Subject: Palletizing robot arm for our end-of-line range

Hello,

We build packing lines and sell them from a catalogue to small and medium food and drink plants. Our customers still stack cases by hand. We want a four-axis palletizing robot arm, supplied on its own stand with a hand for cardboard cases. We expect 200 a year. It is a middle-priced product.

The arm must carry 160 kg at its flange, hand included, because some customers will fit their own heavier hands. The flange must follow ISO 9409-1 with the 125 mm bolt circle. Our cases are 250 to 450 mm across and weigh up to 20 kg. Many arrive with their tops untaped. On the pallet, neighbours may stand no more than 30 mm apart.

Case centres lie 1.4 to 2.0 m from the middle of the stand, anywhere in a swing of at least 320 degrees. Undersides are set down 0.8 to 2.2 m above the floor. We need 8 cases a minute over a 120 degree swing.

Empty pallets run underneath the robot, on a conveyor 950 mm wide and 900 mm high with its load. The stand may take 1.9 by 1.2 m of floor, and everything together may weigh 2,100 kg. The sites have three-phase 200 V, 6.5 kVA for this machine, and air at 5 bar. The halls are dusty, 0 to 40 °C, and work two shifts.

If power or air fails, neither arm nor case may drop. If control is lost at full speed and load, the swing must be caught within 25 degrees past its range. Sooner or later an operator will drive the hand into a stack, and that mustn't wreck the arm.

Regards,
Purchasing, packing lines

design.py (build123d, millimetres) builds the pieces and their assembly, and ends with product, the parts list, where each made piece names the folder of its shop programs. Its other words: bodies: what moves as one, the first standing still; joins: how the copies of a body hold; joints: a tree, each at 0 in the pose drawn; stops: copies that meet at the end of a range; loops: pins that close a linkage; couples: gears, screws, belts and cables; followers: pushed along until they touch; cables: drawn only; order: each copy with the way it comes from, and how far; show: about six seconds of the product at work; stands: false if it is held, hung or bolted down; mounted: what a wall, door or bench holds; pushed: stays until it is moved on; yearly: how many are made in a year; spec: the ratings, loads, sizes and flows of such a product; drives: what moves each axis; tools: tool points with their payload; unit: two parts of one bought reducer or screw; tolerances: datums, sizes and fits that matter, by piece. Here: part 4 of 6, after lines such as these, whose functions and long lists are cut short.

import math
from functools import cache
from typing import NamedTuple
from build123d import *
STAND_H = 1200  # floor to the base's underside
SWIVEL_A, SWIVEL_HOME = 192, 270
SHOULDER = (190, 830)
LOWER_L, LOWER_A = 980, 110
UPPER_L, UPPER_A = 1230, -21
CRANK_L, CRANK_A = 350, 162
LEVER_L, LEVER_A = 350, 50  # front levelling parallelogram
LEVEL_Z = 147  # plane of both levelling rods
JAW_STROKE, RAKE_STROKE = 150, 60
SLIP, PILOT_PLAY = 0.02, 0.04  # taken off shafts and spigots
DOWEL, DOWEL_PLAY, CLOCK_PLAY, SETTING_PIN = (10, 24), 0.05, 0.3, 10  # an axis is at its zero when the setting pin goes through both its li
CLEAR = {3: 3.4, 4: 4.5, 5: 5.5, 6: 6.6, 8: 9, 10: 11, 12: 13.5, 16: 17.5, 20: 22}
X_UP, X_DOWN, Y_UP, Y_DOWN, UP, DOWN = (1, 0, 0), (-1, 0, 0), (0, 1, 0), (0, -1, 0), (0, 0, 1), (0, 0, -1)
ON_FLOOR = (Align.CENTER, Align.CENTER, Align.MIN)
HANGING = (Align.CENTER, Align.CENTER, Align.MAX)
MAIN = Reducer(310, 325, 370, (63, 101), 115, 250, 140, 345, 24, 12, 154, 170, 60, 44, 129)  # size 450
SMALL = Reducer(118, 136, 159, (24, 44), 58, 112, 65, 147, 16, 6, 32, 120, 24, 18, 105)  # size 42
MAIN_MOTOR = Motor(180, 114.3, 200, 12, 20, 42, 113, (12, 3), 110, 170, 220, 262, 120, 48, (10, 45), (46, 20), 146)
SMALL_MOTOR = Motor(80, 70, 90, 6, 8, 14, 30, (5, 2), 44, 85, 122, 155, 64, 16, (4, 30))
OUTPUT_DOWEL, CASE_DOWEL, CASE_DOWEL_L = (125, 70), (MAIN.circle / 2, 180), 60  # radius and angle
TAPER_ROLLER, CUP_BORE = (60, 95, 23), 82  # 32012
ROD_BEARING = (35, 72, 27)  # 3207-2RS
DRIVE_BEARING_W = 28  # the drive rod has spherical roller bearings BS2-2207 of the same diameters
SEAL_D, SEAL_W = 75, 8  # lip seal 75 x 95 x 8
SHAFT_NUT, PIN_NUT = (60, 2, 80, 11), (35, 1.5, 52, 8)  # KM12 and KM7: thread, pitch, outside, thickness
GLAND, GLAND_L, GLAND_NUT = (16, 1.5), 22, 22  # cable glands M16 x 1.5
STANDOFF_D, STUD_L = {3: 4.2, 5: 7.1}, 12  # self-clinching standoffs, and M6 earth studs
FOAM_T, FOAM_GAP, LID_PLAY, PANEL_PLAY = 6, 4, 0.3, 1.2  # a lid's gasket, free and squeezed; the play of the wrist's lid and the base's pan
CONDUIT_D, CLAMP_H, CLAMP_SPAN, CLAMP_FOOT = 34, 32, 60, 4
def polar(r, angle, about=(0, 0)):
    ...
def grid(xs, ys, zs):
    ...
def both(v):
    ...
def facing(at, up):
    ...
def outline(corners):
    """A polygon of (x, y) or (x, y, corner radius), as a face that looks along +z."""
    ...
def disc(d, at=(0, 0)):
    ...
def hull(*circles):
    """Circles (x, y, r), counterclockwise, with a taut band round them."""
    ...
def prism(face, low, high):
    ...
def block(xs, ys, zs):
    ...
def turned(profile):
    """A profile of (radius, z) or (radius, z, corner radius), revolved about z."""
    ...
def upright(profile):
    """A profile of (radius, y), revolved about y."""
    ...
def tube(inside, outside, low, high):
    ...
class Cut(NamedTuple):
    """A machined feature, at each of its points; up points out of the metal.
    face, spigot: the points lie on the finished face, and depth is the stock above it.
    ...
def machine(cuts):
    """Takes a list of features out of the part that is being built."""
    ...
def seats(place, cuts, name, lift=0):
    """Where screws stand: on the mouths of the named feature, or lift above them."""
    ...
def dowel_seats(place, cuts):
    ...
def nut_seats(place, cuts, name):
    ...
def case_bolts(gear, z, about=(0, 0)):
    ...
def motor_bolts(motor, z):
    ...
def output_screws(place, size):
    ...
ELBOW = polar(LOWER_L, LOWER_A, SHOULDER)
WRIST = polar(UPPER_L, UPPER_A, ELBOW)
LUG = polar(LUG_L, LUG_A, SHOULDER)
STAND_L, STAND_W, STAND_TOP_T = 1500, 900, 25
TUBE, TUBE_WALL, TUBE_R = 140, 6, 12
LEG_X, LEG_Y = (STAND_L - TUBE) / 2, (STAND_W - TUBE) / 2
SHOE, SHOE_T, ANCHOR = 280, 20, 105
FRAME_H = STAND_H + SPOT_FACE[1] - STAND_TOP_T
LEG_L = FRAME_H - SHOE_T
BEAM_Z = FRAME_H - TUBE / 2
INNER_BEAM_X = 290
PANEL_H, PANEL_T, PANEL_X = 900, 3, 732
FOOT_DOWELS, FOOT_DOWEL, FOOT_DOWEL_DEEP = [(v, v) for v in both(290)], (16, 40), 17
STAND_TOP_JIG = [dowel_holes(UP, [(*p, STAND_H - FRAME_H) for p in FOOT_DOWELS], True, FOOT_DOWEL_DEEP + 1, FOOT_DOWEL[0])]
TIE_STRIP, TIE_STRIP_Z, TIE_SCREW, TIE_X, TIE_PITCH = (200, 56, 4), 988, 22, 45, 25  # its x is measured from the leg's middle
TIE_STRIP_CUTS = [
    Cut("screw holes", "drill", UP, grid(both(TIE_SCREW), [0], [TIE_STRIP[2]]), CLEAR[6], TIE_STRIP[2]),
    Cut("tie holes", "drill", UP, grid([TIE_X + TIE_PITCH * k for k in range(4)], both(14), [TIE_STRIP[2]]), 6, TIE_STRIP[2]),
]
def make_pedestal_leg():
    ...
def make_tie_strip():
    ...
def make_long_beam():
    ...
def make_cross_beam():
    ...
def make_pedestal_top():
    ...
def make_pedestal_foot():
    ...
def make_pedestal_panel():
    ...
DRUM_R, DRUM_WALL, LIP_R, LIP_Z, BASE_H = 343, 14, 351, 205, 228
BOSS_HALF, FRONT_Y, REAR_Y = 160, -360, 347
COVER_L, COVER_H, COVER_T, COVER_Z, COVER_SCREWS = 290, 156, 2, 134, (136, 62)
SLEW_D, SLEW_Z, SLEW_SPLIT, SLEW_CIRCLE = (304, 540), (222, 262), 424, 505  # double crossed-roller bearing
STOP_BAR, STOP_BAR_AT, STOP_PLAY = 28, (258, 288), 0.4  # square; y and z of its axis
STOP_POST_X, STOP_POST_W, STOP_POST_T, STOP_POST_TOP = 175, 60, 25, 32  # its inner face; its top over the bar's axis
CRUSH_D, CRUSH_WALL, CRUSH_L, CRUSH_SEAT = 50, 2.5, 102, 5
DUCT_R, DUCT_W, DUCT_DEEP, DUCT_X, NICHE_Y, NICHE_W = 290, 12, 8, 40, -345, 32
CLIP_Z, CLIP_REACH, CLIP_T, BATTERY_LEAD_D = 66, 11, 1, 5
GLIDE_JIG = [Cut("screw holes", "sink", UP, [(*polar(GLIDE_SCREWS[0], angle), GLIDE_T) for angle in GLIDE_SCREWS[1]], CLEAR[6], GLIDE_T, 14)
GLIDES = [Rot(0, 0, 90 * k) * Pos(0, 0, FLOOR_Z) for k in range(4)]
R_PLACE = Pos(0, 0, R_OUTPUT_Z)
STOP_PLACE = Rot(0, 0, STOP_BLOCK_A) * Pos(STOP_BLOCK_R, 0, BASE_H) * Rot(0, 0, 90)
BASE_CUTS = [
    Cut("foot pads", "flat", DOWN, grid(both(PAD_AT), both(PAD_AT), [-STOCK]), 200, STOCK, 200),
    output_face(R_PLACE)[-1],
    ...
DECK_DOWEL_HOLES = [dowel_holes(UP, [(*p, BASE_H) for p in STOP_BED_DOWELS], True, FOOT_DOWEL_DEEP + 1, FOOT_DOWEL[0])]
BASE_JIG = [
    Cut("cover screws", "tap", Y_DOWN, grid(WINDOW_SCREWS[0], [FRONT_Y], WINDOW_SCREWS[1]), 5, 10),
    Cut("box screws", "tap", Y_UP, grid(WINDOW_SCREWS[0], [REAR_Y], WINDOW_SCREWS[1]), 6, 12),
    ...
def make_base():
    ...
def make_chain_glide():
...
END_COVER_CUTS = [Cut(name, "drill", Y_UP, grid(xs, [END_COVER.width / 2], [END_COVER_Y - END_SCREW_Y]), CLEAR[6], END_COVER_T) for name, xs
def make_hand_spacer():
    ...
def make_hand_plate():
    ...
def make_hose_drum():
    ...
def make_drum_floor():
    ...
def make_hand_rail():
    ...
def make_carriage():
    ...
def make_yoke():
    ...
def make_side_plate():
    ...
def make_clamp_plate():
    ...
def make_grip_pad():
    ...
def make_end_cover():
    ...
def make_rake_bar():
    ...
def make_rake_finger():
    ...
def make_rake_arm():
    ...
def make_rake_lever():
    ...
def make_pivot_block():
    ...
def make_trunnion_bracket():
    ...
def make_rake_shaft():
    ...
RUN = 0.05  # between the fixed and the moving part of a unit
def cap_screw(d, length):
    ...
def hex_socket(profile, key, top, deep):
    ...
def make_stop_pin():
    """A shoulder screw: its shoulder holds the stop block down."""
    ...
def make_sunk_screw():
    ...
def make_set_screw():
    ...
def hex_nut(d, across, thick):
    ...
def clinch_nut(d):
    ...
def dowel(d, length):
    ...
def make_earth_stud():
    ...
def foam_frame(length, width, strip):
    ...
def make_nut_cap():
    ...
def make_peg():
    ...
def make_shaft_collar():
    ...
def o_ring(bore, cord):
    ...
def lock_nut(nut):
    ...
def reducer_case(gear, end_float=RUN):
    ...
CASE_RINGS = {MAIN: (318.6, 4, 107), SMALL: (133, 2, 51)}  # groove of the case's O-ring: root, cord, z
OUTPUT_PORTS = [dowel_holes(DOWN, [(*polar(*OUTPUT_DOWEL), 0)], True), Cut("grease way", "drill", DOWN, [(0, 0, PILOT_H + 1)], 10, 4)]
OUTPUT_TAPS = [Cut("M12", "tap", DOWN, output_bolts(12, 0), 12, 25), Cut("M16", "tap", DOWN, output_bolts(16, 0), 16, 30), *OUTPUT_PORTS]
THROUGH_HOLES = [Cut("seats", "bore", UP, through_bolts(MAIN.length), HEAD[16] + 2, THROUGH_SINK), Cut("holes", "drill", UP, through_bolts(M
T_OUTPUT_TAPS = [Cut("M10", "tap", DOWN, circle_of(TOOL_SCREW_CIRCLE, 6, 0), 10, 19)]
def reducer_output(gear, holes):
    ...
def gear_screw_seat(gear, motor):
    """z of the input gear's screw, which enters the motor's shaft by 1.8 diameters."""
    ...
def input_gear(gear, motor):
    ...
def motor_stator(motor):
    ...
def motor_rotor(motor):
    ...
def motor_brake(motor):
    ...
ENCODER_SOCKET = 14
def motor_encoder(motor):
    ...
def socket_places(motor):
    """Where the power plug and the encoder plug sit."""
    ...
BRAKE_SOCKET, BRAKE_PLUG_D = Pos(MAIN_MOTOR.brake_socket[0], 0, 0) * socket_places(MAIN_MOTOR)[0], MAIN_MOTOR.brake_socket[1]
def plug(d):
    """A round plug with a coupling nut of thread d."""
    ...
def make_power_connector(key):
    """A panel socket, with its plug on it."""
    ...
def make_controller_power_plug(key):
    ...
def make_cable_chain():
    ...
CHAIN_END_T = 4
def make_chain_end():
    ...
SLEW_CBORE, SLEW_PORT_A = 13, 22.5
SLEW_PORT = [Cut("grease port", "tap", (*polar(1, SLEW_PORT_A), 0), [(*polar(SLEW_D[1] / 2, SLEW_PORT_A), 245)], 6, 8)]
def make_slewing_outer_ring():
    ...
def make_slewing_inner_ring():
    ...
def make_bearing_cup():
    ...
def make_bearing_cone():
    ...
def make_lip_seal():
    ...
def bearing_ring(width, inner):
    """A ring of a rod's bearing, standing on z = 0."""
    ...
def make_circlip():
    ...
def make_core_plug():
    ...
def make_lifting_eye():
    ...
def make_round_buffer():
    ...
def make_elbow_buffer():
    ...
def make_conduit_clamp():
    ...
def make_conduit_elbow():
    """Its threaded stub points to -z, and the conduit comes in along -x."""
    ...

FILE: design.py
def make_cable_gland():
    with BuildPart() as part:
        add(turned([(0, -9), (GLAND[0] / 2, -9), (GLAND[0] / 2, 0), (9, 0), (9, GLAND_L, 4), (0, GLAND_L)]))
        for z, high in ((0, 4), (8, 8)):
            with BuildSketch(Plane.XY.offset(z)):
                RegularPolygon(10, 6, major_radius=False)
            extrude(amount=high)
        Cylinder(4.2, 2 * GLAND_L, mode=Mode.SUBTRACT)
    return part.part


def make_cable_clip():
    """Its screw is at the origin, and the lead runs along y."""
    r = BATTERY_LEAD_D / 2
    with BuildPart() as part:
        with BuildSketch(Plane.XZ):
            with Locations((-CLIP_REACH, 0)):
                Rectangle(CLIP_REACH + 6, CLIP_T, align=(Align.MIN, Align.MIN))
            with Locations((-CLIP_REACH, CLIP_T + r)):
                Circle(r + CLIP_T - RUN)
                Circle(r, mode=Mode.SUBTRACT)
        extrude(amount=6, both=True)
        Cylinder(CLEAR[5] / 2, CLIP_T, align=ON_FLOOR, mode=Mode.SUBTRACT)
    return part.part


def make_controller_plug():
    with BuildPart() as part:
        Box(80, 92, 44, align=(Align.MAX, Align.CENTER, Align.MIN))
        fillet(part.edges().filter_by(Axis.X), 6)
    return part.part


def make_grease_nipple():
    with BuildPart() as part:
        add(turned([(0, -6), (3, -6), (3, 4), (2.2, 6), (3.2, 9), (2.2, 11), (0, 11)]))
        with BuildSketch():
            RegularPolygon(5, 6, major_radius=False)
        extrude(amount=4)
    return part.part


UNION_L = 18


def make_grease_union():
    with BuildPart() as part:
        add(turned([(1.5, -6), (3, -6), (3, 0), (4.5, 0), (4.5, UNION_L), (1.5, UNION_L)]))
        add(hex_nut(6, 10, 5))
    return part.part


def make_drain_plug():
    return hex_socket([(0, -8), (3.4, -8), (4, -7.4), (4, 0), (6, 0), (6, 3), (0, 3)], 4, 3, 3.5)


def make_air_inlet():
    r = AIR_THREAD[0] / 2
    with BuildPart() as part:
        add(turned([(5, -20), (r, -20), (r, 0), (9, 0), (9, 18), (5, 18)]))
        add(hex_nut(10, 24, 6))
    return part.part


def make_earth_lug():
    with BuildPart() as part:
        add(prism(hull((0, 0, 6), (0, -15, 3)), 0, 1))
        add(block(both(3), (-20, -10), (0, 6)))
        Cylinder(3.2, 4, mode=Mode.SUBTRACT)
    return part.part


FAN_H, GUARD_T = 38, 1.6


def make_fan_guard():
    with BuildPart() as part:
        with BuildSketch():
            for r in range(57, 10, -9):
                Circle(r)
                Circle(r - GUARD_T, mode=Mode.SUBTRACT)
            for angle in (45, -45):
                Rectangle(2 * math.hypot(FAN_SCREWS, FAN_SCREWS), 2 * GUARD_T, rotation=angle)
            with GridLocations(2 * FAN_SCREWS, 2 * FAN_SCREWS, 2, 2):
                Circle(4.5)
                Circle(CLEAR[4] / 2, mode=Mode.SUBTRACT)
        extrude(amount=GUARD_T)
    return part.part


def make_fan():
    with BuildPart() as part:
        Box(119, 119, FAN_H, align=ON_FLOOR)
        add(tube(48, 114, 0, FAN_H), mode=Mode.SUBTRACT)
        with PolarLocations(40, 7), Locations((0, 0, FAN_H / 2)):
            Box(36, 30, 1.5, rotation=(40, 0, 0))
        with Locations(*grid(both(FAN_SCREWS), both(FAN_SCREWS), [0])):
            Cylinder(CLEAR[4] / 2, FAN_H, align=ON_FLOOR, mode=Mode.SUBTRACT)
    return part.part


def eared_box(size, screw, d, ear=4):
    """A unit that is screwed down by an ear at each end of its x."""
    with BuildPart() as part:
        Box(*size, align=ON_FLOOR)
        fillet(part.edges().filter_by(Axis.Z), 3)
        Box(2 * screw + 3 * d, 4 * d, ear, align=ON_FLOOR)
        with Locations(*grid(both(screw), [0], [0])):
            Cylinder(CLEAR[d] / 2, ear, align=ON_FLOOR, mode=Mode.SUBTRACT)
    return part.part


JUNCTION_GLAND_L = 14


def make_junction_box():
    with BuildPart() as part:
        add(eared_box((JUNCTION[1], JUNCTION[0], JUNCTION[2]), JUNCTION_SCREW, 5))
        Cylinder(23, JUNCTION[2] + 22, align=ON_FLOOR)
        for x, z, d in JUNCTION_GLANDS.values():
            with Locations(facing((x, JUNCTION[0] / 2, z), Y_UP)):
                Cylinder(d / 2 + 4, JUNCTION_GLAND_L, align=ON_FLOOR)
    return part.part


# Its glands, as mouth, heading and cable size: the cores and the brakes' cable that come up from the swivel, then power and brake of D and of O.
POWER_GLANDS = [*(((POWER_BOX[0] / 2, y, 35), X_UP, d) for y, d in ((-72, 18), (-45, 18), (-18, 18), (14, 7))),
                *(((x, way * POWER_BOX[1] / 2, 30), (0, way, 0), d) for way in (-1, 1) for x, d in ((26, 20), (-26, 7)))]


def make_power_box():
    with BuildPart() as part:
        add(eared_box(POWER_BOX, POWER_BOX_SCREW, 5))
        for at, heading, d in POWER_GLANDS:
            with Locations(facing(at, heading)):
                Cylinder(d / 2 + 4, JUNCTION_GLAND_L, align=ON_FLOOR)
    return part.part


def make_terminal_block():
    return eared_box((64, 40, 30), TERMINAL_SCREW, 4)


VALVE_SOCKET = facing((VALVE[0] / 2 - 2, 0, VALVE[2] - 14), X_UP)


def make_valve_block():
    with BuildPart() as part:
        add(eared_box((VALVE[0], VALVE[1], 26), VALVE_SCREW, 5))
        with GridLocations(VALVE[0] / 4, 0, 4, 1):
            Box(VALVE[0] / 4 - 4, VALVE[1] - 6, VALVE[2], align=ON_FLOOR)
        with Locations(VALVE_SOCKET):
            Cylinder(BRAKE_PLUG_D / 2, BRAKE_PLUG_D / 3, align=ON_FLOOR)
    return part.part


def make_regulator():
    """Stands off its mounting face along z; y is up."""
    with BuildPart() as part:
        add(eared_box((48, 46, 52), REGULATOR_SCREW, 5))
        with Locations(facing((0, 0, 29), Y_UP)):
            add(turned([(0, -62), (16, -62, 4), (19, -34), (22, -32), (22, 26), (19, 28), (17, 78, 6), (0, 78)]))
        Cylinder(13, 58, align=ON_FLOOR)  # the gauge
    return part.part


def make_harness_connector():
    with BuildPart() as part:
        Box(2 * SOCKET_SCREWS[0] + 12, 2 * SOCKET_SCREWS[1] + 12, 4, align=ON_FLOOR)
        Box(92, 43, 80, align=ON_FLOOR)
        fillet(part.edges().filter_by(Axis.X).group_by(Axis.Z)[-1], 8)
        Box(SOCKET_CUTOUT[0] - 6, SOCKET_CUTOUT[1] - 6, 12, align=HANGING)
        with Locations(*grid(both(SOCKET_SCREWS[0]), both(SOCKET_SCREWS[1]), [0])):
            Cylinder(CLEAR[4] / 2, 4, align=ON_FLOOR, mode=Mode.SUBTRACT)
    return part.part


# The overtravel switch lies on the connector box, with z toward the swivel axis and y up. At either end of the 360 degrees
# the striker has turned its lever by 26 degrees; 2 degrees of swivel further on, at 34, it trips.
SWITCH_BODY, SWITCH_NOSE, SWITCH_LEVER, ROLLER_D, ROLLER_Z = (100, 42, 40), 20, 62, 18, (329, 338)
SWITCH_AXIS = facing((0, 0, SWITCH_BODY[2] / 2), Y_UP)


def switch_shaft(play):
    top = SWITCH_BODY[1] / 2
    return turned([(0, -play), (7 + play, -play), (7 + play, 4 + play), (4 + play, 4 + play), (4 + play, top + 2), (0, top + 2)])


def make_switch_body():
    length, high, deep = SWITCH_BODY
    with BuildPart() as part:
        add(block((SWITCH_NOSE - length, SWITCH_NOSE), both(high / 2), (0, deep)))
        add(SWITCH_AXIS * switch_shaft(RUN), mode=Mode.SUBTRACT)
        with Locations(*grid([SWITCH_SCREWS[0]], both(SWITCH_SCREWS[1]), [deep])):
            CounterBoreHole(CLEAR[5] / 2, 4.8, deep - 13)
    return part.part


def make_switch_lever():
    """Its shaft is z, and it points along -y."""
    low = SWITCH_BODY[1] / 2 + 2
    with BuildPart() as part:
        add(switch_shaft(0))
        add(prism(hull((0, 0, 9), (0, -SWITCH_LEVER, 6)), low, low + 6))
        add(prism(disc(ROLLER_D, (0, -SWITCH_LEVER)), *(z - SWITCH_Z for z in ROLLER_Z)))
    return part.part


def make_slip_switch():
    """Its front is x = 0, and its plunger points to -x."""
    length, wide, high = SLIP_SWITCH
    r, reach = SLIP_PIN[0] / 2, SLIP_PIN[1]
    with BuildPart() as part:
        add(block((0, length), both(wide / 2), (0, high)))
        add(facing((0, 0, high / 2), X_DOWN) * turned(chamfered([(0, -1), (r, -1), (r, reach), (0, reach)], (2,), 1)))
        with Locations(*grid([SLIP_SCREW[0]], both(SLIP_SCREW[1]), [0])):
            Cylinder(CLEAR[3] / 2, high, align=ON_FLOOR, mode=Mode.SUBTRACT)
    return part.part


def guide_section(play):
    w, h = GUIDE[0] / 2 + play, GUIDE[0]
    side = [(w, 0), (w, -6), (w - 2, -8.5), (w, -11), (w, -h - play)]
    return side + [(-x, z) for x, z in reversed(side)]


def make_guide_rail():
    with BuildPart() as part:
        extrude(Plane.XZ * outline(guide_section(0)), GUIDE[1] / 2, both=True)
        with Locations(*[facing(at, DOWN) for at in grid([0], GUIDE_SCREW_Y, [-GUIDE[0]])]):
            CounterBoreHole(CLEAR[4] / 2, 3.75, 5.3)
    return part.part


BLOCK_TAPS = [Cut("carriage screws", "tap", DOWN, grid(both(BLOCK_SCREW), both(BLOCK_SCREW), [-GUIDE_H]), 4, 6)]


def make_guide_block():
    with BuildPart() as part:
        add(block(both(GUIDE_BLOCK[0] / 2), both(GUIDE_BLOCK[1] / 2), (-GUIDE_H, -4.3)))
        extrude(Plane.XZ * outline(guide_section(RUN)), GUIDE_BLOCK[1], both=True, mode=Mode.SUBTRACT)
        machine(BLOCK_TAPS)
    return part.part


PISTON, CYL_CAP, ROD_LOCK = 20, 15, 55
CLAMP_CYL_TAPS = [Cut("plate screws", "tap", UP, grid(both(CLAMP_CYL_SCREWS[0]), CLAMP_CYL_SCREWS[1], [CLAMP_CYL[0] / 2]), 6, 9)]
JAW_SENSOR, JAW_SENSOR_AT, JAW_SENSOR_SCREW = (190, 12, 10), (85, -20), 85  # it reads the piston's magnet over the whole stroke
SENSOR_TAPS = [Cut("sensor screws", "tap", X_UP, grid([CLAMP_CYL[0] / 2], [JAW_SENSOR_AT[0] + y for y in both(JAW_SENSOR_SCREW)], JAW_SENSOR_AT[1:]), 4, 8)]
ROD_THREAD = (-YOKE_Y - YOKE_T - 12, -YOKE_Y)


def make_clamp_cylinder():
    (square, bore, rod), (front, rear) = CLAMP_CYL, CLAMP_CYL_Y
    face = front + ROD_LOCK + CYL_CAP
    end = face + PISTON + JAW_STROKE
    with BuildPart() as part:
        add(block(both(square / 2), CLAMP_CYL_Y, both(square / 2)))
        chamfer(part.edges().filter_by(Axis.Y), 3)
        add(upright([(0, front), (rod / 2 + RUN, front), (rod / 2 + RUN, face), (bore / 2, face), (bore / 2, end), (0, end)]), mode=Mode.SUBTRACT)
        machine(CLAMP_CYL_TAPS + SENSOR_TAPS)
    return part.part


def make_jaw_sensor():
    with BuildPart() as part:
        Box(*JAW_SENSOR, align=ON_FLOOR)
        with Locations(*grid(both(JAW_SENSOR_SCREW), [0], [0])):
            Cylinder(CLEAR[4] / 2, JAW_SENSOR[2], align=ON_FLOOR, mode=Mode.SUBTRACT)
    return part.part


def make_clamp_piston():
    (_, bore, rod), face = CLAMP_CYL, CLAMP_CYL_Y[0] + ROD_LOCK + CYL_CAP
    return upright([(0, ROD_THREAD[0]), (8, ROD_THREAD[0]), (8, ROD_THREAD[1]), (rod / 2, ROD_THREAD[1]), (rod / 2, face), (bore / 2 - RUN, face), (bore / 2 - RUN, face + PISTON), (0, face + PISTON)])


# The rake's cylinder is drawn about its trunnion, rod downward.
RAKE_CYL_Z, CLEVIS_Z = (-15, 110), RAKE_PIVOT[1] + RAKE_PIN[1] - TRUNNION_Z
RAKE_PORTS, CHECK_VALVE_L = [Cut("ports", "tap", X_UP, grid([RAKE_CYL[0] / 2], [0], (48, 80)), 6, 7)], 24


def make_check_valve():
    return turned([(0, -5), (3, -5), (3, 0), (8, 0), (8, 16), (5, 18), (5, CHECK_VALVE_L), (0, CHECK_VALVE_L)])


def make_rake_cylinder():
    (square, bore, rod), (low, high) = RAKE_CYL, RAKE_CYL_Z
    top = high - CYL_CAP
    with BuildPart() as part:
        add(block(both(square / 2), both(square / 2), RAKE_CYL_Z))
        chamfer(part.edges().filter_by(Axis.Z), 6)
        Cylinder(TRUNNION_D / 2, 2 * TRUNNION_X + TRUNNION_T, rotation=(0, 90, 0))
        with Locations(*grid(both(8), [-square / 2], [65])):
            Box(4, 6, 90, mode=Mode.SUBTRACT)
        with Locations((-8, -square / 2, 32), (8, -square / 2, 88)):  # the reed switches
            Box(6, 8, 22)
        add(turned([(0, low), (rod / 2 + RUN, low), (rod / 2 + RUN, top - PISTON - RAKE_STROKE), (bore / 2, top - PISTON - RAKE_STROKE), (bore / 2, top), (0, top)]), mode=Mode.SUBTRACT)
        machine(RAKE_PORTS)
    return part.part


def make_rake_piston():
    (_, bore, rod), top = RAKE_CYL, RAKE_CYL_Z[1] - CYL_CAP
    with BuildPart() as part:
        add(turned([(0, -24), (rod / 2, -24), (rod / 2, top - PISTON), (bore / 2 - RUN, top - PISTON), (bore / 2 - RUN, top), (0, top)]))
        add(block(both(13), both(10), (CLEVIS_Z - 11, -22)))
        add(block(both(RAKE_LEVER_T / 2 + 0.3), both(11), (CLEVIS_Z - 12, -32)), mode=Mode.SUBTRACT)
        with Locations((0, 0, CLEVIS_Z)):
            Cylinder(5, 30, rotation=(0, 90, 0), mode=Mode.SUBTRACT)
    return part.part


CLEVIS_W, CLEVIS_GROOVE = 26.2, (8, 1.05)


def make_clevis_pin():
    (root, wide), r = CLEVIS_GROOVE, 5 - SLIP
    end = CLEVIS_W + wide
    return turned([(0, -3), (7, -3), (7, 0), (r, 0), (r, CLEVIS_W), (root / 2, CLEVIS_W), (root / 2, end), (r, end), (r, end + 1.5), (r - 0.8, end + 2.3), (0, end + 2.3)])


def make_clevis_clip():
    with BuildPart() as part:
        add(tube(CLEVIS_GROOVE[0], 16, 0, 1))
        add(block((0, 9), both(3.5), (0, 1)), mode=Mode.SUBTRACT)
    return part.part


# ================================================================ where everything stands
BASE = Pos(0, 0, STAND_H)
TURRET = BASE * Rot(0, 0, SWIVEL_A)
SIDE = TURRET * Rot(90, 0, 0)
TOP_PLATE = Pos(0, 0, FRAME_H)
LEGS = [Pos(at) * Rot(0, 0, 180 * (k == 0)) for k, at in enumerate(grid(both(LEG_X), both(LEG_Y), [SHOE_T + LEG_L / 2]))]
STRIP = Plane((-STAND_L / 2, LEG_Y, TIE_STRIP_Z), x_dir=Y_UP, z_dir=X_DOWN).location
STOP_BED = BASE * Pos(0, 0, BASE_H)
SLIDER = BASE * Pos(0, *STOP_BAR_AT)
STOP_POSTS = [SLIDER * Rot(0, 0, angle) * Pos(-STOP_POST_X - STOP_POST_T, 0, 0) * Plane.YZ.location for angle in (0, 180)]
BATTERY_CLIP = BASE * Pos(DUCT_X + CLIP_REACH, NICHE_Y, CLIP_Z) * Rot(-90, 0, 0)


def link(at, angle=0, z=0):
    return SIDE * Pos(*at, z) * Rot(0, 0, angle)


LOWER, CRANK, UPPER, BELL, HEAD_LINK = link(SHOULDER, LOWER_A), link(SHOULDER, CRANK_A), link(ELBOW, UPPER_A), link(ELBOW), link(WRIST)
DRIVE_LINK = link(polar(CRANK_L, CRANK_A, SHOULDER), LOWER_A)
REAR_LINK = link(LUG, LOWER_A, LEVEL_Z)
FRONT_LINK = link(polar(LEVER_L, LEVER_A, ELBOW), UPPER_A, LEVEL_Z)
FLIP = Rot(180, 0, 0)
# The R, D and O drives: their cases, and their output flanges.
CASES = [TURRET * R_PLACE * Rot(0, 0, -90), SIDE * D_PLACE, SIDE * O_PLACE]
OUTPUTS = [BASE * R_PLACE, LOWER * ARM_ON_REDUCER, CRANK * CRANK_ON_REDUCER]
MOTORS = [place * Pos(0, 0, MAIN.motor_face) for place in CASES]
T_CASE = HEAD_LINK * T_PLACE
T_MOTOR = T_CASE * Pos(0, 0, SMALL.motor_face) * Rot(0, 0, 180)
HAND = Pos((T_CASE * Pos(0, 0, -TOOL_T)).position)
T_OUTPUT = HAND * Pos(0, 0, TOOL_T)
# Hubs with tapered roller bearings: elbow, wrist, bell crank; each with the z of its cups.
HUBS = [(UPPER, CUP_Z), (UPPER * Pos(UPPER_L, 0), CUP_Z), (BELL * Pos(0, 0, sum(BELL_Z) / 2), BELL_CUP_Z)]
CUPS = [place * side * Pos(0, 0, z) for place, z in HUBS for side in (Pos(), FLIP)]
# Their seals face outward: the lips keep dust out, and lift to let old grease pass when new grease is pumped through the bearings
HUB_SEALS = [at * Pos(0, 0, TAPER_ROLLER[2] + 2 + SEAL_W) * FLIP for at in CUPS]
# Rod eyes: crank, tail, lug, bell rear, bell front, wrist lever. A pin's z points toward its nut.
EYES = [place * Pos(x, 0) for place, length in ((DRIVE_LINK, LOWER_L), (REAR_LINK, LOWER_L), (FRONT_LINK, UPPER_L)) for x in (0, length)]
PINS = [place * (FLIP if k in (0, 1, 5) else Pos()) for k, place in enumerate(EYES)]
COVER = BASE * Pos(0, FRONT_Y - COVER_T, COVER_Z) * Rot(-90, 0, 0)
BOARD = COVER * Pos(0, 0, STANDOFF_L)
CONNECTOR_BOX = BASE * Pos(0, REAR_Y, BOX_Z) * Rot(-90, 0, 0)
BOX_ENDS = [CONNECTOR_BOX * at for at in end_walls(BOX)]
PANEL = CONNECTOR_BOX * Pos(0, BOX_Z - PANEL_Z, PANEL_GAP) * FLIP
CONNECTOR = PANEL * Pos(SOCKET_X, SOCKET_Z - PANEL_Z) * FLIP
POWER_CONNECTORS = seats(PANEL, PANEL_CUTS, "power connectors")
CONTROLLER_PLUG = (-960, 660, 0)
FLOOR_PLUGS = [facing((-1060 + 15 * k, 420 + 75 * k, 0.64 * MAIN_MOTOR.socket_d), X_UP) for k in range(3)]
SWITCH = BASE * Pos(0, REAR_Y, SWITCH_Z) * Rot(90, 0, 0)
SWITCH_PIVOT = BASE * Pos(0, REAR_Y - SWITCH_BODY[2] / 2, SWITCH_Z)
EARTH, = seats(CONNECTOR_BOX, BOX_CUTS, "earth hole")
AIR, = seats(PANEL, PANEL_CUTS, "air inlet")
DOG = TURRET * Rot(0, 0, DOG_A) * Pos(0, 0, SKIRT_Z - DOG_T)
BUFFERS = [*seats(SIDE, TURRET_JIG, "buffers"), *seats(LOWER, LOWER_JIG, "crank buffer")]
FAN_SEAT = TURRET * Pos(0, 0, TURRET_FLOOR)
JUNCTION_BOX = TURRET * Pos(JUNCTION_AT[0], -JUNCTION_AT[1], TURRET_FLOOR) * Rot(0, 0, 90)
POWER_TERMINALS = TURRET * Pos(POWER_BOX_X, 0, TURRET_FLOOR)
COMBS = [TURRET * Pos(0, COMB_T / 2 - COMB_R, LANE_Z) * Rot(90, 0, 0), FAN_SEAT * Pos(0, FAN_WINDOW_Y + LANE_Z - RING_Z[1] + RING_WINDOW[1] / 2, (FAN_PLATE[2] - COMB_T) / 2)]

ELBOW_STOPS = [LOWER * at * Plane((0, 0, 0), x_dir=Y_UP, z_dir=X_UP).location for at in (Pos(*ELBOW_BUFFER), Pos(*TAIL_SEAT) * Rot(0, 0, TAIL_SEAT_A))]
CLUTCH = HEAD_LINK * Pos(0, 0, WRIST_FACE_Z + HOST_T - 2 * CLUTCH_RECESS)
WRIST_LEVER = link(WRIST, LEVER_A, WRIST_FACE_Z - CLUTCH_RECESS)
SLIP_SEAT = WRIST_LEVER * Pos(SLIP_SWITCH_X, 0, HOST_T)
WBOX = HEAD_LINK * Pos(WRIST_NOSE - 4, WBOX_Y) * Rot(0, 90, 0)
WBOX_ENDS = [WBOX * at for at in end_walls(WRIST_BOX)]
WLID = WBOX * Pos(0, -LID_PLAY / 2, WBOX_FRONT) * Rot(0, 180, 0)
STUDS = [(*seats(PANEL, PANEL_CUTS, "earth stud"), BOX_T), (*seats(WLID, WLID_CUTS, "earth stud"), WBOX_T)]
EARTH_LUGS = [EARTH, seats(WBOX, WBOX_CUTS, "earth hole")[0] * Rot(0, 0, 180), *(at for at, _ in STUDS)]
TERMINALS = WBOX * Pos(*TERMINAL_AT, WBOX_T)
INLET = WBOX * Plane(WBOX_INLET, x_dir=DOWN, z_dir=X_UP).location
HOSE_GUIDE = HEAD_LINK * Pos(WRIST_NOSE - 4, HOSE_GUIDE_Y) * Rot(0, 90, 0)
DRUM = HAND * Pos(0, 0, -SPACER_H)
DRUM_FLOOR = DRUM * Pos(0, 0, DRUM_T)
DRUM_NUT_SEAT = DRUM_D / 2 - math.sqrt((DRUM_D / 2 - DRUM_T) ** 2 - GLAND_NUT ** 2 / 3)  # the nut bears on the curved wall with two corners
GLANDS = [(*seats(CONNECTOR_BOX, BOX_CUTS, "switch lead"), BOX_T), *((WBOX * facing((x, y, 0), DOWN), WBOX_T) for x, y, _ in MOTOR_LEADS), *((WBOX * facing(at, Y_DOWN), WBOX_T) for at in HAND_LEADS),
          (*seats(FAN_SEAT, FAN_PLATE_CUTS, "encoder lead"), FAN_PLATE[2]), *((DRUM * Rot(0, 0, angle) * Pos(DRUM_D / 2, 0, DRUM_GLAND_Z) * Plane.YZ.location, DRUM_NUT_SEAT) for angle in DRUM_GLANDS),
          (WBOX * facing((*SLIP_LEAD[:2], 0), DOWN), WBOX_T)]
# Grease nipples: T, slewing bearing, R, D, O, elbow, wrist, bell crank. Plugs: T, the vents of R, D and O, and their outlets.
NIPPLES = [at for place, cuts in ((HEAD_LINK, WRIST_CUTS), (BASE, SLEW_PORT), (TURRET, TURNTABLE_JIG), (CASES[1], FLANGE_JIG), (CASES[2], FLANGE_JIG), (UPPER, UPPER_JIG), (BELL, BELL_JIG)) for at in seats(place, cuts, "grease port")]
UNIONS = [*seats(CASES[0], FLANGE_JIG, "grease port"), NIPPLES[2] * Pos(0, 0, NECK_PORT_R[0] - NECK_PORT_R[1]) * FLIP]
DRAINS = [*seats(HEAD_LINK, WRIST_CUTS, "drain"), *(at for place in CASES for at in seats(place, FLANGE_JIG, "vent")),
          *(at for place, cuts in ((BASE, BASE_JIG), (LOWER, LOWER_JIG), (CRANK, CRANK_JIG)) for at in seats(place, cuts, "grease outlet"))]
CLINCH_SEATS = {4: [*nut_seats(PANEL, PANEL_CUTS, "connector screws"), *nut_seats(FAN_SEAT, FAN_PLATE_CUTS, "fan screws"), *nut_seats(WBOX, WBOX_CUTS, "lid screws")],
                5: [*nut_seats(CONNECTOR_BOX, BOX_CUTS, "lid screws"), *nut_seats(CONNECTOR_BOX, BOX_CUTS, "switch screws")]}
BRACKET = HEAD_LINK * Pos(WRIST_BRACKET_X, WRIST_BRACKET_Y, -WRIST_Z - BRACKET_T)
CLAMPS = [place * Pos(x, y, z) * Rot(0, 0, angle) * FLIP for place, clamps in ((LOWER, LOWER_CLAMPS), (UPPER, UPPER_CLAMPS), (BRACKET, [(*BRACKET_CLAMP[:2], 0, -BRACKET_CLAMP[2])])) for x, y, z, angle in clamps]
JAWS = [HAND, HAND * Rot(0, 0, 180)]  # the rake's side, and the green side
HAND_RAILS = [HAND * Pos(x, 0, RAIL_TOP - RAIL[1] / 2) for x in both(RAIL_X)]
GUIDES = [HAND * Pos(x, 0, RAIL_BOTTOM) for x in both(RAIL_X)]
CARRIAGES = [jaw * Pos(0, -CARRIAGE_Y, CARRIAGE_Z) * Rot(0, 180, 0) for jaw in JAWS]
CLAMP_CYLS = [jaw * Pos(-CLAMP_CYL_X, 0, CLAMP_CYL_Z) for jaw in JAWS]
SENSOR = CLAMP_CYLS[1] * Pos(CLAMP_CYL[0] / 2, *JAW_SENSOR_AT) * Plane.YZ.location
PLATES = [jaw * Pos(0, -CARRIAGE_Y, PLATE_Z) * Rot(90, 0, 0) for jaw in JAWS]
END_COVERS = [jaw * Pos(0, -END_COVER_Y, RAIL_BOTTOM - END_COVER_T + END_COVER.width / 2) * Rot(-90, 0, 0) for jaw in JAWS]
HAND_TOP = HAND * Pos(0, 0, RAIL_TOP)
VALVES = HAND * Pos(*VALVE_AT, -SPACER_H)
REGULATORS = [HAND_RAILS[0] * Plane((-RAIL[0] / 2, y, 0), x_dir=Y_DOWN, z_dir=X_DOWN).location for y in REGULATOR_Y]
RAKE = HAND * Pos(0, *RAKE_PIVOT)
RAKE_CYLINDER = HAND * Pos(0, RAKE_PIVOT[0] + RAKE_PIN[0], TRUNNION_Z)
CLEVIS = RAKE * Pos(-CLEVIS_W / 2, *RAKE_PIN) * Plane.YZ.location


def edgewise(place, x, t):
    """For a plate of thickness t that is drawn from the side, with its middle at x."""
    return place * Pos(x - t / 2, 0, 0) * Plane.YZ.location


def ears(place, screw, lift=4):
    return [place * Pos(x, 0, lift) for x in both(screw)]


if __name__ == "__main__":
    leg, long_beam, cross_beam, shoe, panel = make_pedestal_leg(), make_long_beam(), make_cross_beam(), make_pedestal_foot(), make_pedestal_panel()
    motor_flange, cup, cone, seal, seal_ring, cone_spacer = make_motor_flange(), make_bearing_cup(), make_bearing_cone(), make_lip_seal(), make_seal_ring(), make_cone_spacer()
    circlip, link_pin, pin_spacer, nipple, drain_plug = make_circlip(), make_link_pin(), make_pin_spacer(), make_grease_nipple(), make_drain_plug()
    eye, buffer, clamp, core_plug, connector = make_lifting_eye(), make_round_buffer(), make_conduit_clamp(), make_core_plug(), make_harness_connector()
    rail, guide, guide_block, carriage, yoke, end_cover = make_hand_rail(), make_guide_rail(), make_guide_block(), make_carriage(), make_yoke(), make_end_cover()
    cylinder, piston, rod_nut, strip, pad, regulator = make_clamp_cylinder(), make_clamp_piston(), hex_nut(16, 24, 8), make_clamp_plate(), make_grip_pad(), make_regulator()
    finger, rake_arm, pivot_block, trunnion, sunk_screw, set_screw = make_rake_finger(), make_rake_arm(), make_pivot_block(), make_trunnion_bracket(), make_sunk_screw(), make_set_screw()
    standoff, panel_standoff, bush, gland = tube(3, STANDOFF_D[3], 0, STANDOFF_L), tube(5, STANDOFF_D[5], 0, BOX_T + FOAM_GAP), tube(RAKE_SHAFT_D, BUSH_D + 0.05, 0, RAKE_ARM_T), make_cable_gland()
    glide, stop_post, crush_tube, comb, box_end = make_chain_glide(), make_stop_post(), make_crush_tube(), make_cable_comb(), make_connector_box_end()
    earth_lug, earth_stud, union, check_valve, collar, pin = make_earth_lug(), make_earth_stud(), make_grease_union(), make_check_valve(), make_shaft_collar(), dowel(*DOWEL)
    main_case, main_output, main_gear = reducer_case(MAIN), reducer_output(MAIN, OUTPUT_TAPS), input_gear(MAIN, MAIN_MOTOR)
    assembly = Compound(children=[
        *[Pos(at) * shoe for at in grid(both(LEG_X), both(LEG_Y), [0])],  # Pedestal foot
        *[at * leg for at in LEGS],  # Pedestal leg
        *[Pos(0, y, BEAM_Z) * Rot(0, 90, 0) * long_beam for y in both(LEG_Y)],  # Long beam
        *[Pos(x, 0, BEAM_Z) * Rot(90, 0, 0) * cross_beam for x in (*both(LEG_X), *both(INNER_BEAM_X))],  # Cross beam
        *[Rot(0, 0, a) * Pos(PANEL_X, 0, BEAM_Z - TUBE / 2 - PANEL_H / 2) * Rot(0, 90, 0) * panel for a in (0, 180)],  # Pedestal panel
        TOP_PLATE * make_pedestal_top(),  # Pedestal top-1
        *[at * dowel(*FOOT_DOWEL) for at in seats(TOP_PLATE, STAND_TOP_JIG, "dowel holes", -FOOT_DOWEL_DEEP)],  # Foot dowel
        STRIP * make_tie_strip(),  # Tie strip-1
        *[at * cap_screw(6, 10) for at in seats(STRIP, TIE_STRIP_CUTS, "screw holes")],  # Tie strip screw
        BASE * make_base(),  # Base-1
        *[at * cap_screw(20, 65) for at in seats(BASE, BASE_CUTS, "foot holes")],  # Foot screw
        BASE * STOP_PLACE * make_stop_block(),  # Stop block-1
        seats(BASE * STOP_PLACE, STOP_BLOCK_JIG, "screw holes")[0] * cap_screw(10, 45),  # Stop block screw-1
        seats(BASE * STOP_PLACE, STOP_BLOCK_JIG, "screw holes")[1] * make_stop_pin(),  # Stop pin-1
        STOP_BED * make_stop_bed(),  # Stop bed-1
        *[at * dowel(*FOOT_DOWEL) for at in seats(BASE, DECK_DOWEL_HOLES, "dowel holes", -FOOT_DOWEL_DEEP)],  # Stop dowel
        *[at * cap_screw(12, 45) for at in seats(STOP_BED, STOP_BED_CUTS, "screw holes")],  # Stop bed screw
        *[at * stop_post for at in STOP_POSTS],  # Stop post
        *[at * Pos(0, 0, STOP_POST_T - CRUSH_SEAT + CRUSH_L / 2) * FLIP * crush_tube for at in STOP_POSTS],  # Crush tube
        SLIDER * make_stop_bar(),  # Stop bar-1
        SLIDER * Plane.YZ.location * make_stop_slider(),  # Stop slider-1
        *[at * set_screw for place in STOP_POSTS for at in seats(place, STOP_POST_JIG, "set screw", STOP_BAR / 2 + 10 - STOP_POST_TOP)],  # Stop bar screw
        BATTERY_CLIP * make_cable_clip(),  # Battery lead clip-1
        BATTERY_CLIP * Pos(0, 0, CLIP_T) * cap_screw(5, 10),  # Clip screw-1
        *[BASE * at * glide for at in GLIDES],  # Chain glide
        *[at * sunk_screw for place in GLIDES for at in seats(BASE * place, GLIDE_JIG, "screw holes", -0.3)],  # Glide screw
        BASE * make_cable_chain(),  # Cable chain-1
        *[at * cap_screw(6, 20) for at in seats(BASE, BASE_JIG, "chain screws")],  # Chain screw
        COVER * make_battery_cover(),  # Battery cover-1
        *[at * cap_screw(5, 10) for at in seats(BASE, BASE_JIG, "cover screws", COVER_T)],  # Battery cover screw
        *[at * standoff for at in seats(COVER, COVER_CUTS, "standoff holes", -COVER_T)],  # Standoff
        BOARD * make_battery_board(),  # Battery board-1
        *[at * cap_screw(3, 6) for at in seats(COVER, COVER_CUTS, "standoff holes", STANDOFF_L + BOARD_T - COVER_T)],  # Board screw
        CONNECTOR_BOX * make_connector_box(),  # Connector box-1
        *[at * box_end for at in BOX_ENDS],  # Connector box end
        *[at * panel_standoff for place in BOX_ENDS for at in seats(place, BOX_END_CUTS, "standoff holes", -BOX_T)],  # Panel standoff
        *[at * cap_screw(6, 12) for at in seats(CONNECTOR_BOX, BOX_CUTS, "screw holes")],  # Connector box screw
        *[at * earth_lug for at in EARTH_LUGS],  # Earth lug
        *[at * Pos(0, 0, 1) * cap_screw(6, 12) for at in EARTH_LUGS[:2]],  # Earth screw
        *[at * Pos(0, 0, -t) * earth_stud for at, t in STUDS],  # Earth stud
        *[at * Pos(0, 0, 1) * hex_nut(6, 10, 5.2) for at, _ in STUDS],  # Earth nut
        *[at * clinch_nut(4) for at in CLINCH_SEATS[4]],  # Clinch nut M4
        *[at * clinch_nut(5) for at in CLINCH_SEATS[5]],  # Clinch nut M5
        PANEL * make_connector_panel(),  # Connector panel-1
        PANEL * Pos(0, 0, BOX_T) * foam_frame(BOX_L, BOX_H + PANEL_PLAY, BOX_GASKET),  # Panel gasket-1
        *[at * cap_screw(5, 10) for at in seats(PANEL, PANEL_CUTS, "screw holes")],  # Panel screw
        POWER_CONNECTORS[0] * make_power_connector(POWER_KEYS["O"]),  # O power connector-1
        POWER_CONNECTORS[1] * make_power_connector(POWER_KEYS["R"]),  # R power connector-1
        POWER_CONNECTORS[2] * make_power_connector(POWER_KEYS["D"]),  # D power connector-1
        *[at * Pos(0, 0, -BOX_T) * FLIP * hex_nut(POWER_THREAD[0], 55, 6) for at in POWER_CONNECTORS],  # Power connector nut
        CONNECTOR * make_harness_connector(),  # Harness connector-1
        *[at * cap_screw(4, 10) for at in seats(PANEL, PANEL_CUTS, "connector screws", 4)],  # Connector screw
        AIR * make_air_inlet(),  # Air inlet-1
        AIR * Pos(0, 0, -BOX_T) * FLIP * hex_nut(AIR_THREAD[0], 24, 5),  # Air inlet nut-1
        Pos(CONTROLLER_PLUG) * make_controller_plug(),  # Controller plug-1
        FLOOR_PLUGS[0] * make_controller_power_plug(POWER_KEYS["O"]),  # O controller plug-1
        FLOOR_PLUGS[1] * make_controller_power_plug(POWER_KEYS["R"]),  # R controller plug-1
        FLOOR_PLUGS[2] * make_controller_power_plug(POWER_KEYS["D"]),  # D controller plug-1
        SWITCH * make_switch_body(),  # Overtravel switch-1
        SWITCH_PIVOT * make_switch_lever(),  # Switch lever-1
        *[at * cap_screw(5, 20) for at in seats(CONNECTOR_BOX, BOX_CUTS, "switch screws", 13)],  # Switch screw
        BASE * make_slewing_outer_ring(),  # Slewing outer ring-1
        TURRET * make_slewing_inner_ring(),  # Slewing inner ring-1
        *[at * cap_screw(12, 50) for at in seats(BASE, BASE_CUTS, "bearing screws", SLEW_Z[1] - SLEW_Z[0] - SLEW_CBORE)],  # Slewing screw
        CASES[0] * reducer_case(MAIN, CASE_FLOAT),  # R reducer case-1
        OUTPUTS[0] * main_output,  # R reducer output-1
        CASES[0] * main_gear,  # R input gear-1
        CASES[1] * main_case,  # D reducer case-1
        OUTPUTS[1] * main_output,  # D reducer output-1
        CASES[1] * main_gear,  # D input gear-1
        CASES[2] * main_case,  # O reducer case-1
        OUTPUTS[2] * reducer_output(MAIN, THROUGH_HOLES),  # O reducer output-1
        CASES[2] * main_gear,  # O input gear-1
        *[at * Pos(*polar(*CASE_DOWEL), (sum(MAIN.flange) - CASE_DOWEL_L) / 2) * dowel(DOWEL[0], CASE_DOWEL_L) for at in CASES],  # Case dowel
        *[at * pin for place in OUTPUTS for at in dowel_seats(place, OUTPUT_PORTS)],  # Output dowel
        *[at * Pos(0, 0, gear_screw_seat(MAIN, MAIN_MOTOR)) * FLIP * cap_screw(*MAIN_MOTOR.gear_screw) for at in CASES],  # Main gear screw
        *[at * Pos(0, 0, CASE_RINGS[MAIN][2]) * o_ring(*CASE_RINGS[MAIN][:2]) for at in CASES],  # Case O-ring
        *[at * motor_flange for at in CASES],  # Motor flange
        *[CASES[0] * facing(at, DOWN) * cap_screw(12, 90) for at in case_bolts(MAIN, MAIN.flange[0])],  # R case screw
        *[place * Pos(at) * cap_screw(12, 90) for place in CASES[1:] for at in case_bolts(MAIN, FLANGE_TOP)],  # Shoulder case screw
        *[at * cap_screw(12, 50) for place in OUTPUTS[:2] for at in output_screws(place, 12)],  # Output screw M12
        *[at * cap_screw(16, 55) for place in OUTPUTS[:2] for at in output_screws(place, 16)],  # Output screw M16
        *[at * cap_screw(16, 150) for at in seats(OUTPUTS[2], THROUGH_HOLES, "holes")],  # Crank screw
        *[at * Pos(0, 0, -1.15) * o_ring(*O_RING) for at in MOTORS],  # Motor O-ring
        *[at * motor_stator(MAIN_MOTOR) for at in MOTORS],  # Main motor stator
        *[at * motor_rotor(MAIN_MOTOR) for at in MOTORS],  # Main motor rotor
        *[at * motor_brake(MAIN_MOTOR) for at in MOTORS],  # Main motor brake
        *[at * motor_encoder(MAIN_MOTOR) for at in MOTORS],  # Main motor encoder
        *[place * Pos(at) * cap_screw(12, 40) for place in MOTORS for at in motor_bolts(MAIN_MOTOR, MAIN_MOTOR.plate)],  # Main motor screw
        *[at * socket_places(MAIN_MOTOR)[0] * plug(MAIN_MOTOR.socket_d) for at in MOTORS],  # Main power plug
        *[at * BRAKE_SOCKET * plug(BRAKE_PLUG_D) for at in MOTORS],  # Brake plug
        *[at * socket_places(motor)[1] * plug(ENCODER_SOCKET) for at, motor in zip((*MOTORS, T_MOTOR), (*[MAIN_MOTOR] * 3, SMALL_MOTOR))],  # Encoder plug
        TURRET * make_torque_ring(),  # Torque ring-1
        *[at * pin for at in dowel_seats(TURRET, RING_JIG)],  # Ring dowel
        TURRET * make_chain_sleeve(),  # Chain sleeve-1
        *[at * cap_screw(6, 12) for at in seats(TURRET, SLEEVE_CUTS[:len(SLEEVE_SCREWS)], "screw holes")],  # Sleeve screw
        TURRET * make_chain_end(),  # Chain end-1
        *[at * cap_screw(6, 16) for at in seats(TURRET, SLEEVE_CUTS[len(SLEEVE_SCREWS):], "screw holes", CHAIN_END_T)],  # Chain end screw
        *[at * comb for at in COMBS],  # Cable comb
        TURRET * make_turntable(),  # Turntable-1
        *[at * pin for at in dowel_seats(TURRET, TABLE_DOWEL_HOLE)],  # Turntable dowel
        *[at * dowel(DOG_DOWEL_D, DOWEL[1]) for at in dowel_seats(TURRET, SKIRT_DOWEL_HOLES)],  # Dog dowel
        *[at * union for at in UNIONS],  # Grease union
        *[at * cap_screw(12, 90) for at in seats(TURRET, TURNTABLE_CUTS, "bearing screw holes")],  # Turntable screw
        DOG * make_overtravel_dog(),  # Overtravel dog-1

        DOG * Pos(*polar(STRIKER_R, -DOG_A), STRIKER_L / 2 - STRIKER_DROP) * make_striker(),  # Striker-1
        *[at * cap_screw(12, 45) for at in seats(TURRET, TURNTABLE_CUTS, "dog screws", DOG_T)],  # Dog screw
        SIDE * make_turret(),  # Turret-1
        *[at * cap_screw(12, 45) for at in seats(TURRET, TURNTABLE_CUTS, "seats of the turret screws")],  # Turret screw
        *[SIDE * Pos(EYE_X, EYE_SEAT, z) * Rot(-90, 0, 0) * Rot(0, 0, -40) * eye for z in both(EYE_Z)],  # Lifting eye
        *[at * buffer for at in BUFFERS],  # Stop buffer
        SIDE * facing((*PEG_AT, CHEEK_Z[0]), DOWN) * make_peg(),  # Peg-1
        POWER_TERMINALS * make_power_box(),  # Power box-1
        *[at * cap_screw(5, 12) for at in ears(POWER_TERMINALS, POWER_BOX_SCREW)],  # Power box screw
        FAN_SEAT * make_fan_plate(),  # Fan plate-1
        *[at * cap_screw(5, 12) for at in seats(FAN_SEAT, FAN_PLATE_CUTS, "screw holes")],  # Fan plate screw, thread lock
        FAN_SEAT * Pos(0, 0, FAN_PLATE[2]) * make_fan(),  # Fan-1
        FAN_SEAT * Pos(0, 0, FAN_PLATE[2] + FAN_H) * make_fan_guard(),  # Fan guard-1
        *[at * cap_screw(4, 45) for at in seats(FAN_SEAT, FAN_PLATE_CUTS, "fan screws", FAN_H + GUARD_T)],  # Fan screw
        JUNCTION_BOX * make_junction_box(),  # Junction box-1
        *[at * cap_screw(5, 12) for at in ears(JUNCTION_BOX, JUNCTION_SCREW)],  # Junction box screw
        CRANK * make_crank(),  # Drive crank-1
        LOWER * make_lower_arm(),  # Lower arm-1
        *[at * make_elbow_buffer() for at in ELBOW_STOPS],  # Elbow buffer
        *[at * cap_screw(6, 20) for at in seats(LOWER, LOWER_JIG, "buffer screws", 8)],  # Elbow buffer screw
        UPPER * make_upper_arm(),  # Upper arm-1
        *[at * core_plug for at in seats(UPPER, UPPER_CUTS, "core plug seats")],  # Core plug
        BELL * make_bell_crank(),  # Bell crank-1
        *[at * cup for at in CUPS],  # Bearing cup
        *[at * cone for at in CUPS],  # Bearing cone
        *[at * seal for at in HUB_SEALS],  # Lip seal
        *[at * Pos(0, 0, TAPER_ROLLER[2]) * seal_ring for at in (CUPS[1], CUPS[4])],  # Seal ring
        HEAD_LINK * Pos(0, 0, CONE_Z) * make_wrist_sleeve(),  # Wrist sleeve-1
        *[place * Pos(0, 0, -z) * cone_spacer for place, z in HUBS[:2]],  # Cone spacer
        HUBS[2][0] * Pos(0, 0, -BELL_CUP_Z) * make_cone_shim(),  # Cone shim-1
        LOWER * Pos(LOWER_L, 0) * make_elbow_shaft(),  # Elbow shaft-1
        HEAD_LINK * make_wrist_shaft(),  # Wrist shaft-1
        BELL * Pos(0, 0, SHAFT_NUT_Z) * make_elbow_washer(),  # Elbow washer-1
        *[at * lock_nut(SHAFT_NUT) for at in (BELL * Pos(0, 0, SHAFT_NUT_Z) * FLIP, BELL * Pos(0, 0, BELL_NUT_Z), HEAD_LINK * Pos(0, 0, WRIST_NUT_Z))],  # Shaft nut
        *[at * cap_screw(8, 25) for at in seats(HEAD_LINK, WRIST_SHAFT_JIG, "screw holes")],  # Wrist shaft screw
        DRIVE_LINK * make_drive_rod(),  # Drive rod-1
        REAR_LINK * make_rear_levelling_rod(),  # Rear levelling rod-1
        FRONT_LINK * make_front_levelling_rod(),  # Front levelling rod-1
        *[at * Pos(0, 0, ROD_SHOULDER) * bearing_ring(DRIVE_BEARING_W, False) for at in EYES[:2]],  # Drive bearing outer ring
        *[at * Pos(0, 0, ROD_SHOULDER) * bearing_ring(DRIVE_BEARING_W, True) for at in EYES[:2]],  # Drive bearing inner ring
        *[at * Pos(0, 0, ROD_SHOULDER) * bearing_ring(ROD_BEARING[2], False) for at in EYES[2:]],  # Rod bearing outer ring
        *[at * Pos(0, 0, ROD_SHOULDER) * bearing_ring(ROD_BEARING[2], True) for at in EYES[2:]],  # Rod bearing inner ring
        *[at * Pos(0, 0, ROD_SHOULDER + (DRIVE_BEARING_W if k < 2 else ROD_BEARING[2])) * circlip for k, at in enumerate(EYES)],  # Circlip
        PINS[0] * make_crank_pin(),  # Crank pin-1
        PINS[1] * make_tail_pin(),  # Tail pin-1
        *[at * link_pin for at in PINS[2:]],  # Link pin
        *[at * Pos(0, 0, ROD_BEARING[2] / 2) * pin_spacer for at in PINS],  # Pin spacer
        *[at * Pos(0, 0, DRIVE_PIN_NUT_Z if k < 2 else LINK_PIN_NUT_Z) * lock_nut(PIN_NUT) for k, at in enumerate(PINS)],  # Pin nut
        PINS[1] * Pos(0, 0, DRIVE_PIN_NUT_Z) * make_nut_cap(),  # Nut cap-1
        *[at * clamp for at in CLAMPS],  # Conduit clamp
        *[place * Pos(0, y, CLAMP_FOOT) * cap_screw(6, 12) for place in CLAMPS[:-1] for y in both(CLAMP_SPAN / 2)],  # Conduit clamp screw, thread lock
        *[CLAMPS[-1] * Pos(0, y, CLAMP_FOOT) * cap_screw(6, 10) for y in both(CLAMP_SPAN / 2)],  # Wrist clamp screw, thread lock
        HEAD_LINK * make_wrist_housing(),  # Wrist housing-1
        *[at * nipple for at in NIPPLES],  # Grease nipple
        *[at * drain_plug for at in DRAINS],  # Drain plug
        WRIST_LEVER * make_wrist_lever(),  # Wrist lever-1
        *[at * pin for at in dowel_seats(HEAD_LINK, WRIST_JIG)],  # Clamp dowel
        *[at * make_slip_washer() for at in (HEAD_LINK * Pos(0, 0, WRIST_FACE_Z), CLUTCH * Pos(0, 0, -SLIP_WASHER_T))],  # Slip washer
        CLUTCH * make_collision_clamp_ring(),  # Collision clamp ring-1
        *[at * cap_screw(8, 45) for at in seats(CLUTCH, CLUTCH_JIG, "screw holes")],  # Collision clamp screw
        SLIP_SEAT * make_slip_switch(),  # Slip switch-1
        *[at * cap_screw(3, 16) for at in seats(WRIST_LEVER, LEVER_JIG, "switch screws", SLIP_SWITCH[2])],  # Slip switch screw
        T_CASE * reducer_case(SMALL),  # T reducer case-1
        T_OUTPUT * reducer_output(SMALL, T_OUTPUT_TAPS),  # T reducer output-1
        T_CASE * Pos(0, 0, CASE_RINGS[SMALL][2]) * o_ring(*CASE_RINGS[SMALL][:2]),  # T O-ring-1
        T_CASE * Rot(0, 0, 180) * input_gear(SMALL, SMALL_MOTOR),  # T input gear-1
        T_CASE * Pos(0, 0, gear_screw_seat(SMALL, SMALL_MOTOR)) * FLIP * cap_screw(*SMALL_MOTOR.gear_screw),  # T gear screw-1
        *[T_CASE * facing(at, DOWN) * cap_screw(6, 30) for at in case_bolts(SMALL, SMALL.flange[0])],  # T case screw
        T_MOTOR * motor_stator(SMALL_MOTOR),  # T motor stator-1
        T_MOTOR * motor_rotor(SMALL_MOTOR),  # T motor rotor-1
        T_MOTOR * motor_brake(SMALL_MOTOR),  # T motor brake-1
        T_MOTOR * motor_encoder(SMALL_MOTOR),  # T motor encoder-1
        *[T_MOTOR * Pos(at) * cap_screw(6, 20) for at in motor_bolts(SMALL_MOTOR, SMALL_MOTOR.plate)],  # T motor screw
        T_MOTOR * socket_places(SMALL_MOTOR)[0] * plug(SMALL_MOTOR.socket_d),  # T power plug-1
        HAND * make_tool_flange(),  # Tool flange-1
        *[at * cap_screw(10, 25) for at in seats(HAND, TOOL_JIG, "reducer screw holes")],  # Tool flange screw
        WBOX * make_wrist_box(),  # Wrist box-1
        WBOX_ENDS[0] * make_wrist_inlet_wall(),  # Wrist inlet wall-1
        WBOX_ENDS[1] * make_wrist_box_end(),  # Wrist box end-1
        *[at * cap_screw(6, 12) for at in seats(WBOX, WBOX_CUTS, "screw holes")],  # Wrist box screw
        TERMINALS * make_terminal_block(),  # Terminal block-1
        *[at * cap_screw(4, 12) for at in ears(TERMINALS, TERMINAL_SCREW)],  # Terminal screw
        *[at * hex_nut(4, 7, 3.2) for at in seats(WBOX, WBOX_CUTS, "terminal screw holes")],  # Terminal nut
        INLET * make_conduit_elbow(),  # Conduit elbow-1
        INLET * Pos(0, 0, -WBOX_T) * FLIP * hex_nut(INLET_THREAD[0], 46, 7),  # Elbow nut-1
        *[at * gland for at, _ in GLANDS],  # Cable gland
        *[at * Pos(0, 0, -t) * FLIP * hex_nut(GLAND[0], GLAND_NUT, 5) for at, t in GLANDS],  # Gland nut
        WLID * make_wrist_box_lid(),  # Wrist box lid-1
        WLID * Pos(0, 0, WBOX_T) * foam_frame(WRIST_LID.length, WBOX_H, WBOX_GASKET),  # Wrist lid gasket-1
        *[at * cap_screw(4, 8) for at in seats(WLID, WLID_CUTS, "screw holes")],  # Wrist lid screw
        HOSE_GUIDE * make_hose_guide(),  # Hose guide-1
        *[at * cap_screw(6, 16) for at in seats(HOSE_GUIDE, HOSE_GUIDE_CUTS, "screw holes")],  # Hose guide screw
        BRACKET * make_conduit_bracket(),  # Conduit bracket-1
        *[at * cap_screw(6, 16) for at in seats(HEAD_LINK, WRIST_CUTS, "bracket screws", BRACKET_T)],  # Bracket screw
        *[at * pin for at in dowel_seats(HAND, TOOL_JIG)],  # Tool dowel
        HAND * make_hand_spacer(),  # Hand spacer-1
        *[at * pin for at in dowel_seats(HAND, HAND_SPACER_DOWELS)],  # Hand dowel
        HAND_TOP * make_hand_plate(),  # Hand plate-1
        *[at * cap_screw(10, 120) for at in seats(HAND_TOP, HAND_PLATE_CUTS, "flange screw holes")],  # Hand screw
        DRUM * make_hose_drum(),  # Hose drum-1
        DRUM_FLOOR * make_drum_floor(),  # Drum floor-1
        *[at * sunk_screw for at in seats(DRUM_FLOOR, DRUM_FLOOR_JIG, "screw holes", -0.3)],  # Floor screw
        *[at * rail for at in HAND_RAILS],  # Hand rail
        *[at * cap_screw(8, 25) for at in seats(HAND_TOP, HAND_PLATE_CUTS, "rail screw holes")],  # Rail screw
        *[at * guide for at in GUIDES],  # Guide rail
        *[at * cap_screw(4, 20) for place in HAND_RAILS for at in seats(place, RAIL_JIG, "guide screws", GUIDE[0] - 5.3)],  # Guide screw
        *[at * Pos(0, y) * guide_block for y in sorted(v for far in BLOCK_Y for v in both(far)) for at in GUIDES],  # Guide block
        *[at * end_cover for at in END_COVERS],  # End cover
        *[at * cap_screw(6, 12) for place in END_COVERS for at in seats(place, END_COVER_CUTS, "screw holes")],  # End cover screw
        *[at * cap_screw(6, 12) for place in END_COVERS for at in seats(place, END_COVER_CUTS, "middle hole")],  # Middle screw
        *[at * hex_nut(6, 10, 5.2) for place in END_COVERS for at in nut_seats(place, END_COVER_CUTS, "middle hole")],  # Middle nut
        *[at * cylinder for at in CLAMP_CYLS],  # Clamp cylinder
        *[at * piston for at in CLAMP_CYLS],  # Clamp piston
        *[at * cap_screw(6, 20) for at in seats(HAND_TOP, HAND_PLATE_JIG, "cylinder screw holes", DRUM_T)],  # Cylinder screw
        SENSOR * make_jaw_sensor(),  # Jaw sensor-1
        *[at * cap_screw(4, 16) for at in ears(SENSOR, JAW_SENSOR_SCREW, JAW_SENSOR[2])],  # Sensor screw
        VALVES * make_valve_block(),  # Valve block-1
        *[at * cap_screw(5, 12) for at in ears(VALVES, VALVE_SCREW)],  # Valve screw
        VALVES * VALVE_SOCKET * plug(BRAKE_PLUG_D),  # Valve plug-1
        *[at * regulator for at in REGULATORS],  # Regulator
        *[at * cap_screw(5, 12) for place in REGULATORS for at in ears(place, REGULATOR_SCREW)],  # Regulator screw
        *[at * carriage for at in CARRIAGES],  # Carriage
        *[at * cap_screw(4, 12) for place in CARRIAGES for at in seats(place, CARRIAGE_JIG, "guide screw holes")],  # Carriage screw
        *[jaw * Pos(0, -YOKE_Y, CARRIAGE_Z) * Rot(90, 0, 0) * yoke for jaw in JAWS],  # Yoke
        *[at * cap_screw(6, 20) for place in CARRIAGES for at in seats(place, CARRIAGE_JIG, "yoke screw holes")],  # Yoke screw
        *[at * facing((0, -YOKE_Y - YOKE_T, 0), Y_DOWN) * rod_nut for at in CLAMP_CYLS],  # Rod nut
        PLATES[0] * make_side_plate(),  # Side plate-1
        *[PLATES[1] * Pos(x, 0) * strip for x in STRIP_X],  # Clamp plate
        *[at * cap_screw(6, 12) for at in seats(PLATES[0], SIDE_PLATE_CUTS, "screw holes")],  # Plate screw
        *[at * cap_screw(6, 16) for at in seats(PLATES[1], SIDE_PLATE_CUTS, "screw holes", STRIP_T - PLATE_T)],  # Clamp plate screw
        *[place * Pos(x, (PAD_H - PLATE_H) / 2, -PAD_T) * pad for place in PLATES for x in STRIP_X],  # Grip pad
        *[edgewise(RAKE, x, RAKE_ARM_T) * pivot_block for x in both(PIVOT_BLOCK_X)],  # Pivot block
        *[edgewise(RAKE, x, RAKE_ARM_T) * bush for x in both(PIVOT_BLOCK_X)],  # Bush
        *[edgewise(RAKE_CYLINDER, x, TRUNNION_T) * trunnion for x in both(TRUNNION_X)],  # Trunnion bracket
        *[at * sunk_screw for name in ("pivot block screws", "bracket screws") for at in seats(PLATES[0], SIDE_PLATE_JIG, name, -0.03)],  # Sunk screw
        RAKE * Pos(0, *RAKE_BAR_AT) * make_rake_bar(),  # Rake bar-1
        *[RAKE * Pos(x, 0, 0) * finger for x in FINGER_X],  # Rake finger
        *[edgewise(RAKE, x, RAKE_ARM_T) * rake_arm for x in both(RAKE_ARM_X)],  # Rake arm
        edgewise(RAKE, 0, RAKE_LEVER_T) * make_rake_lever(),  # Rake lever-1
        edgewise(RAKE, 0, RAKE_SHAFT_L) * make_rake_shaft(),  # Rake shaft-1
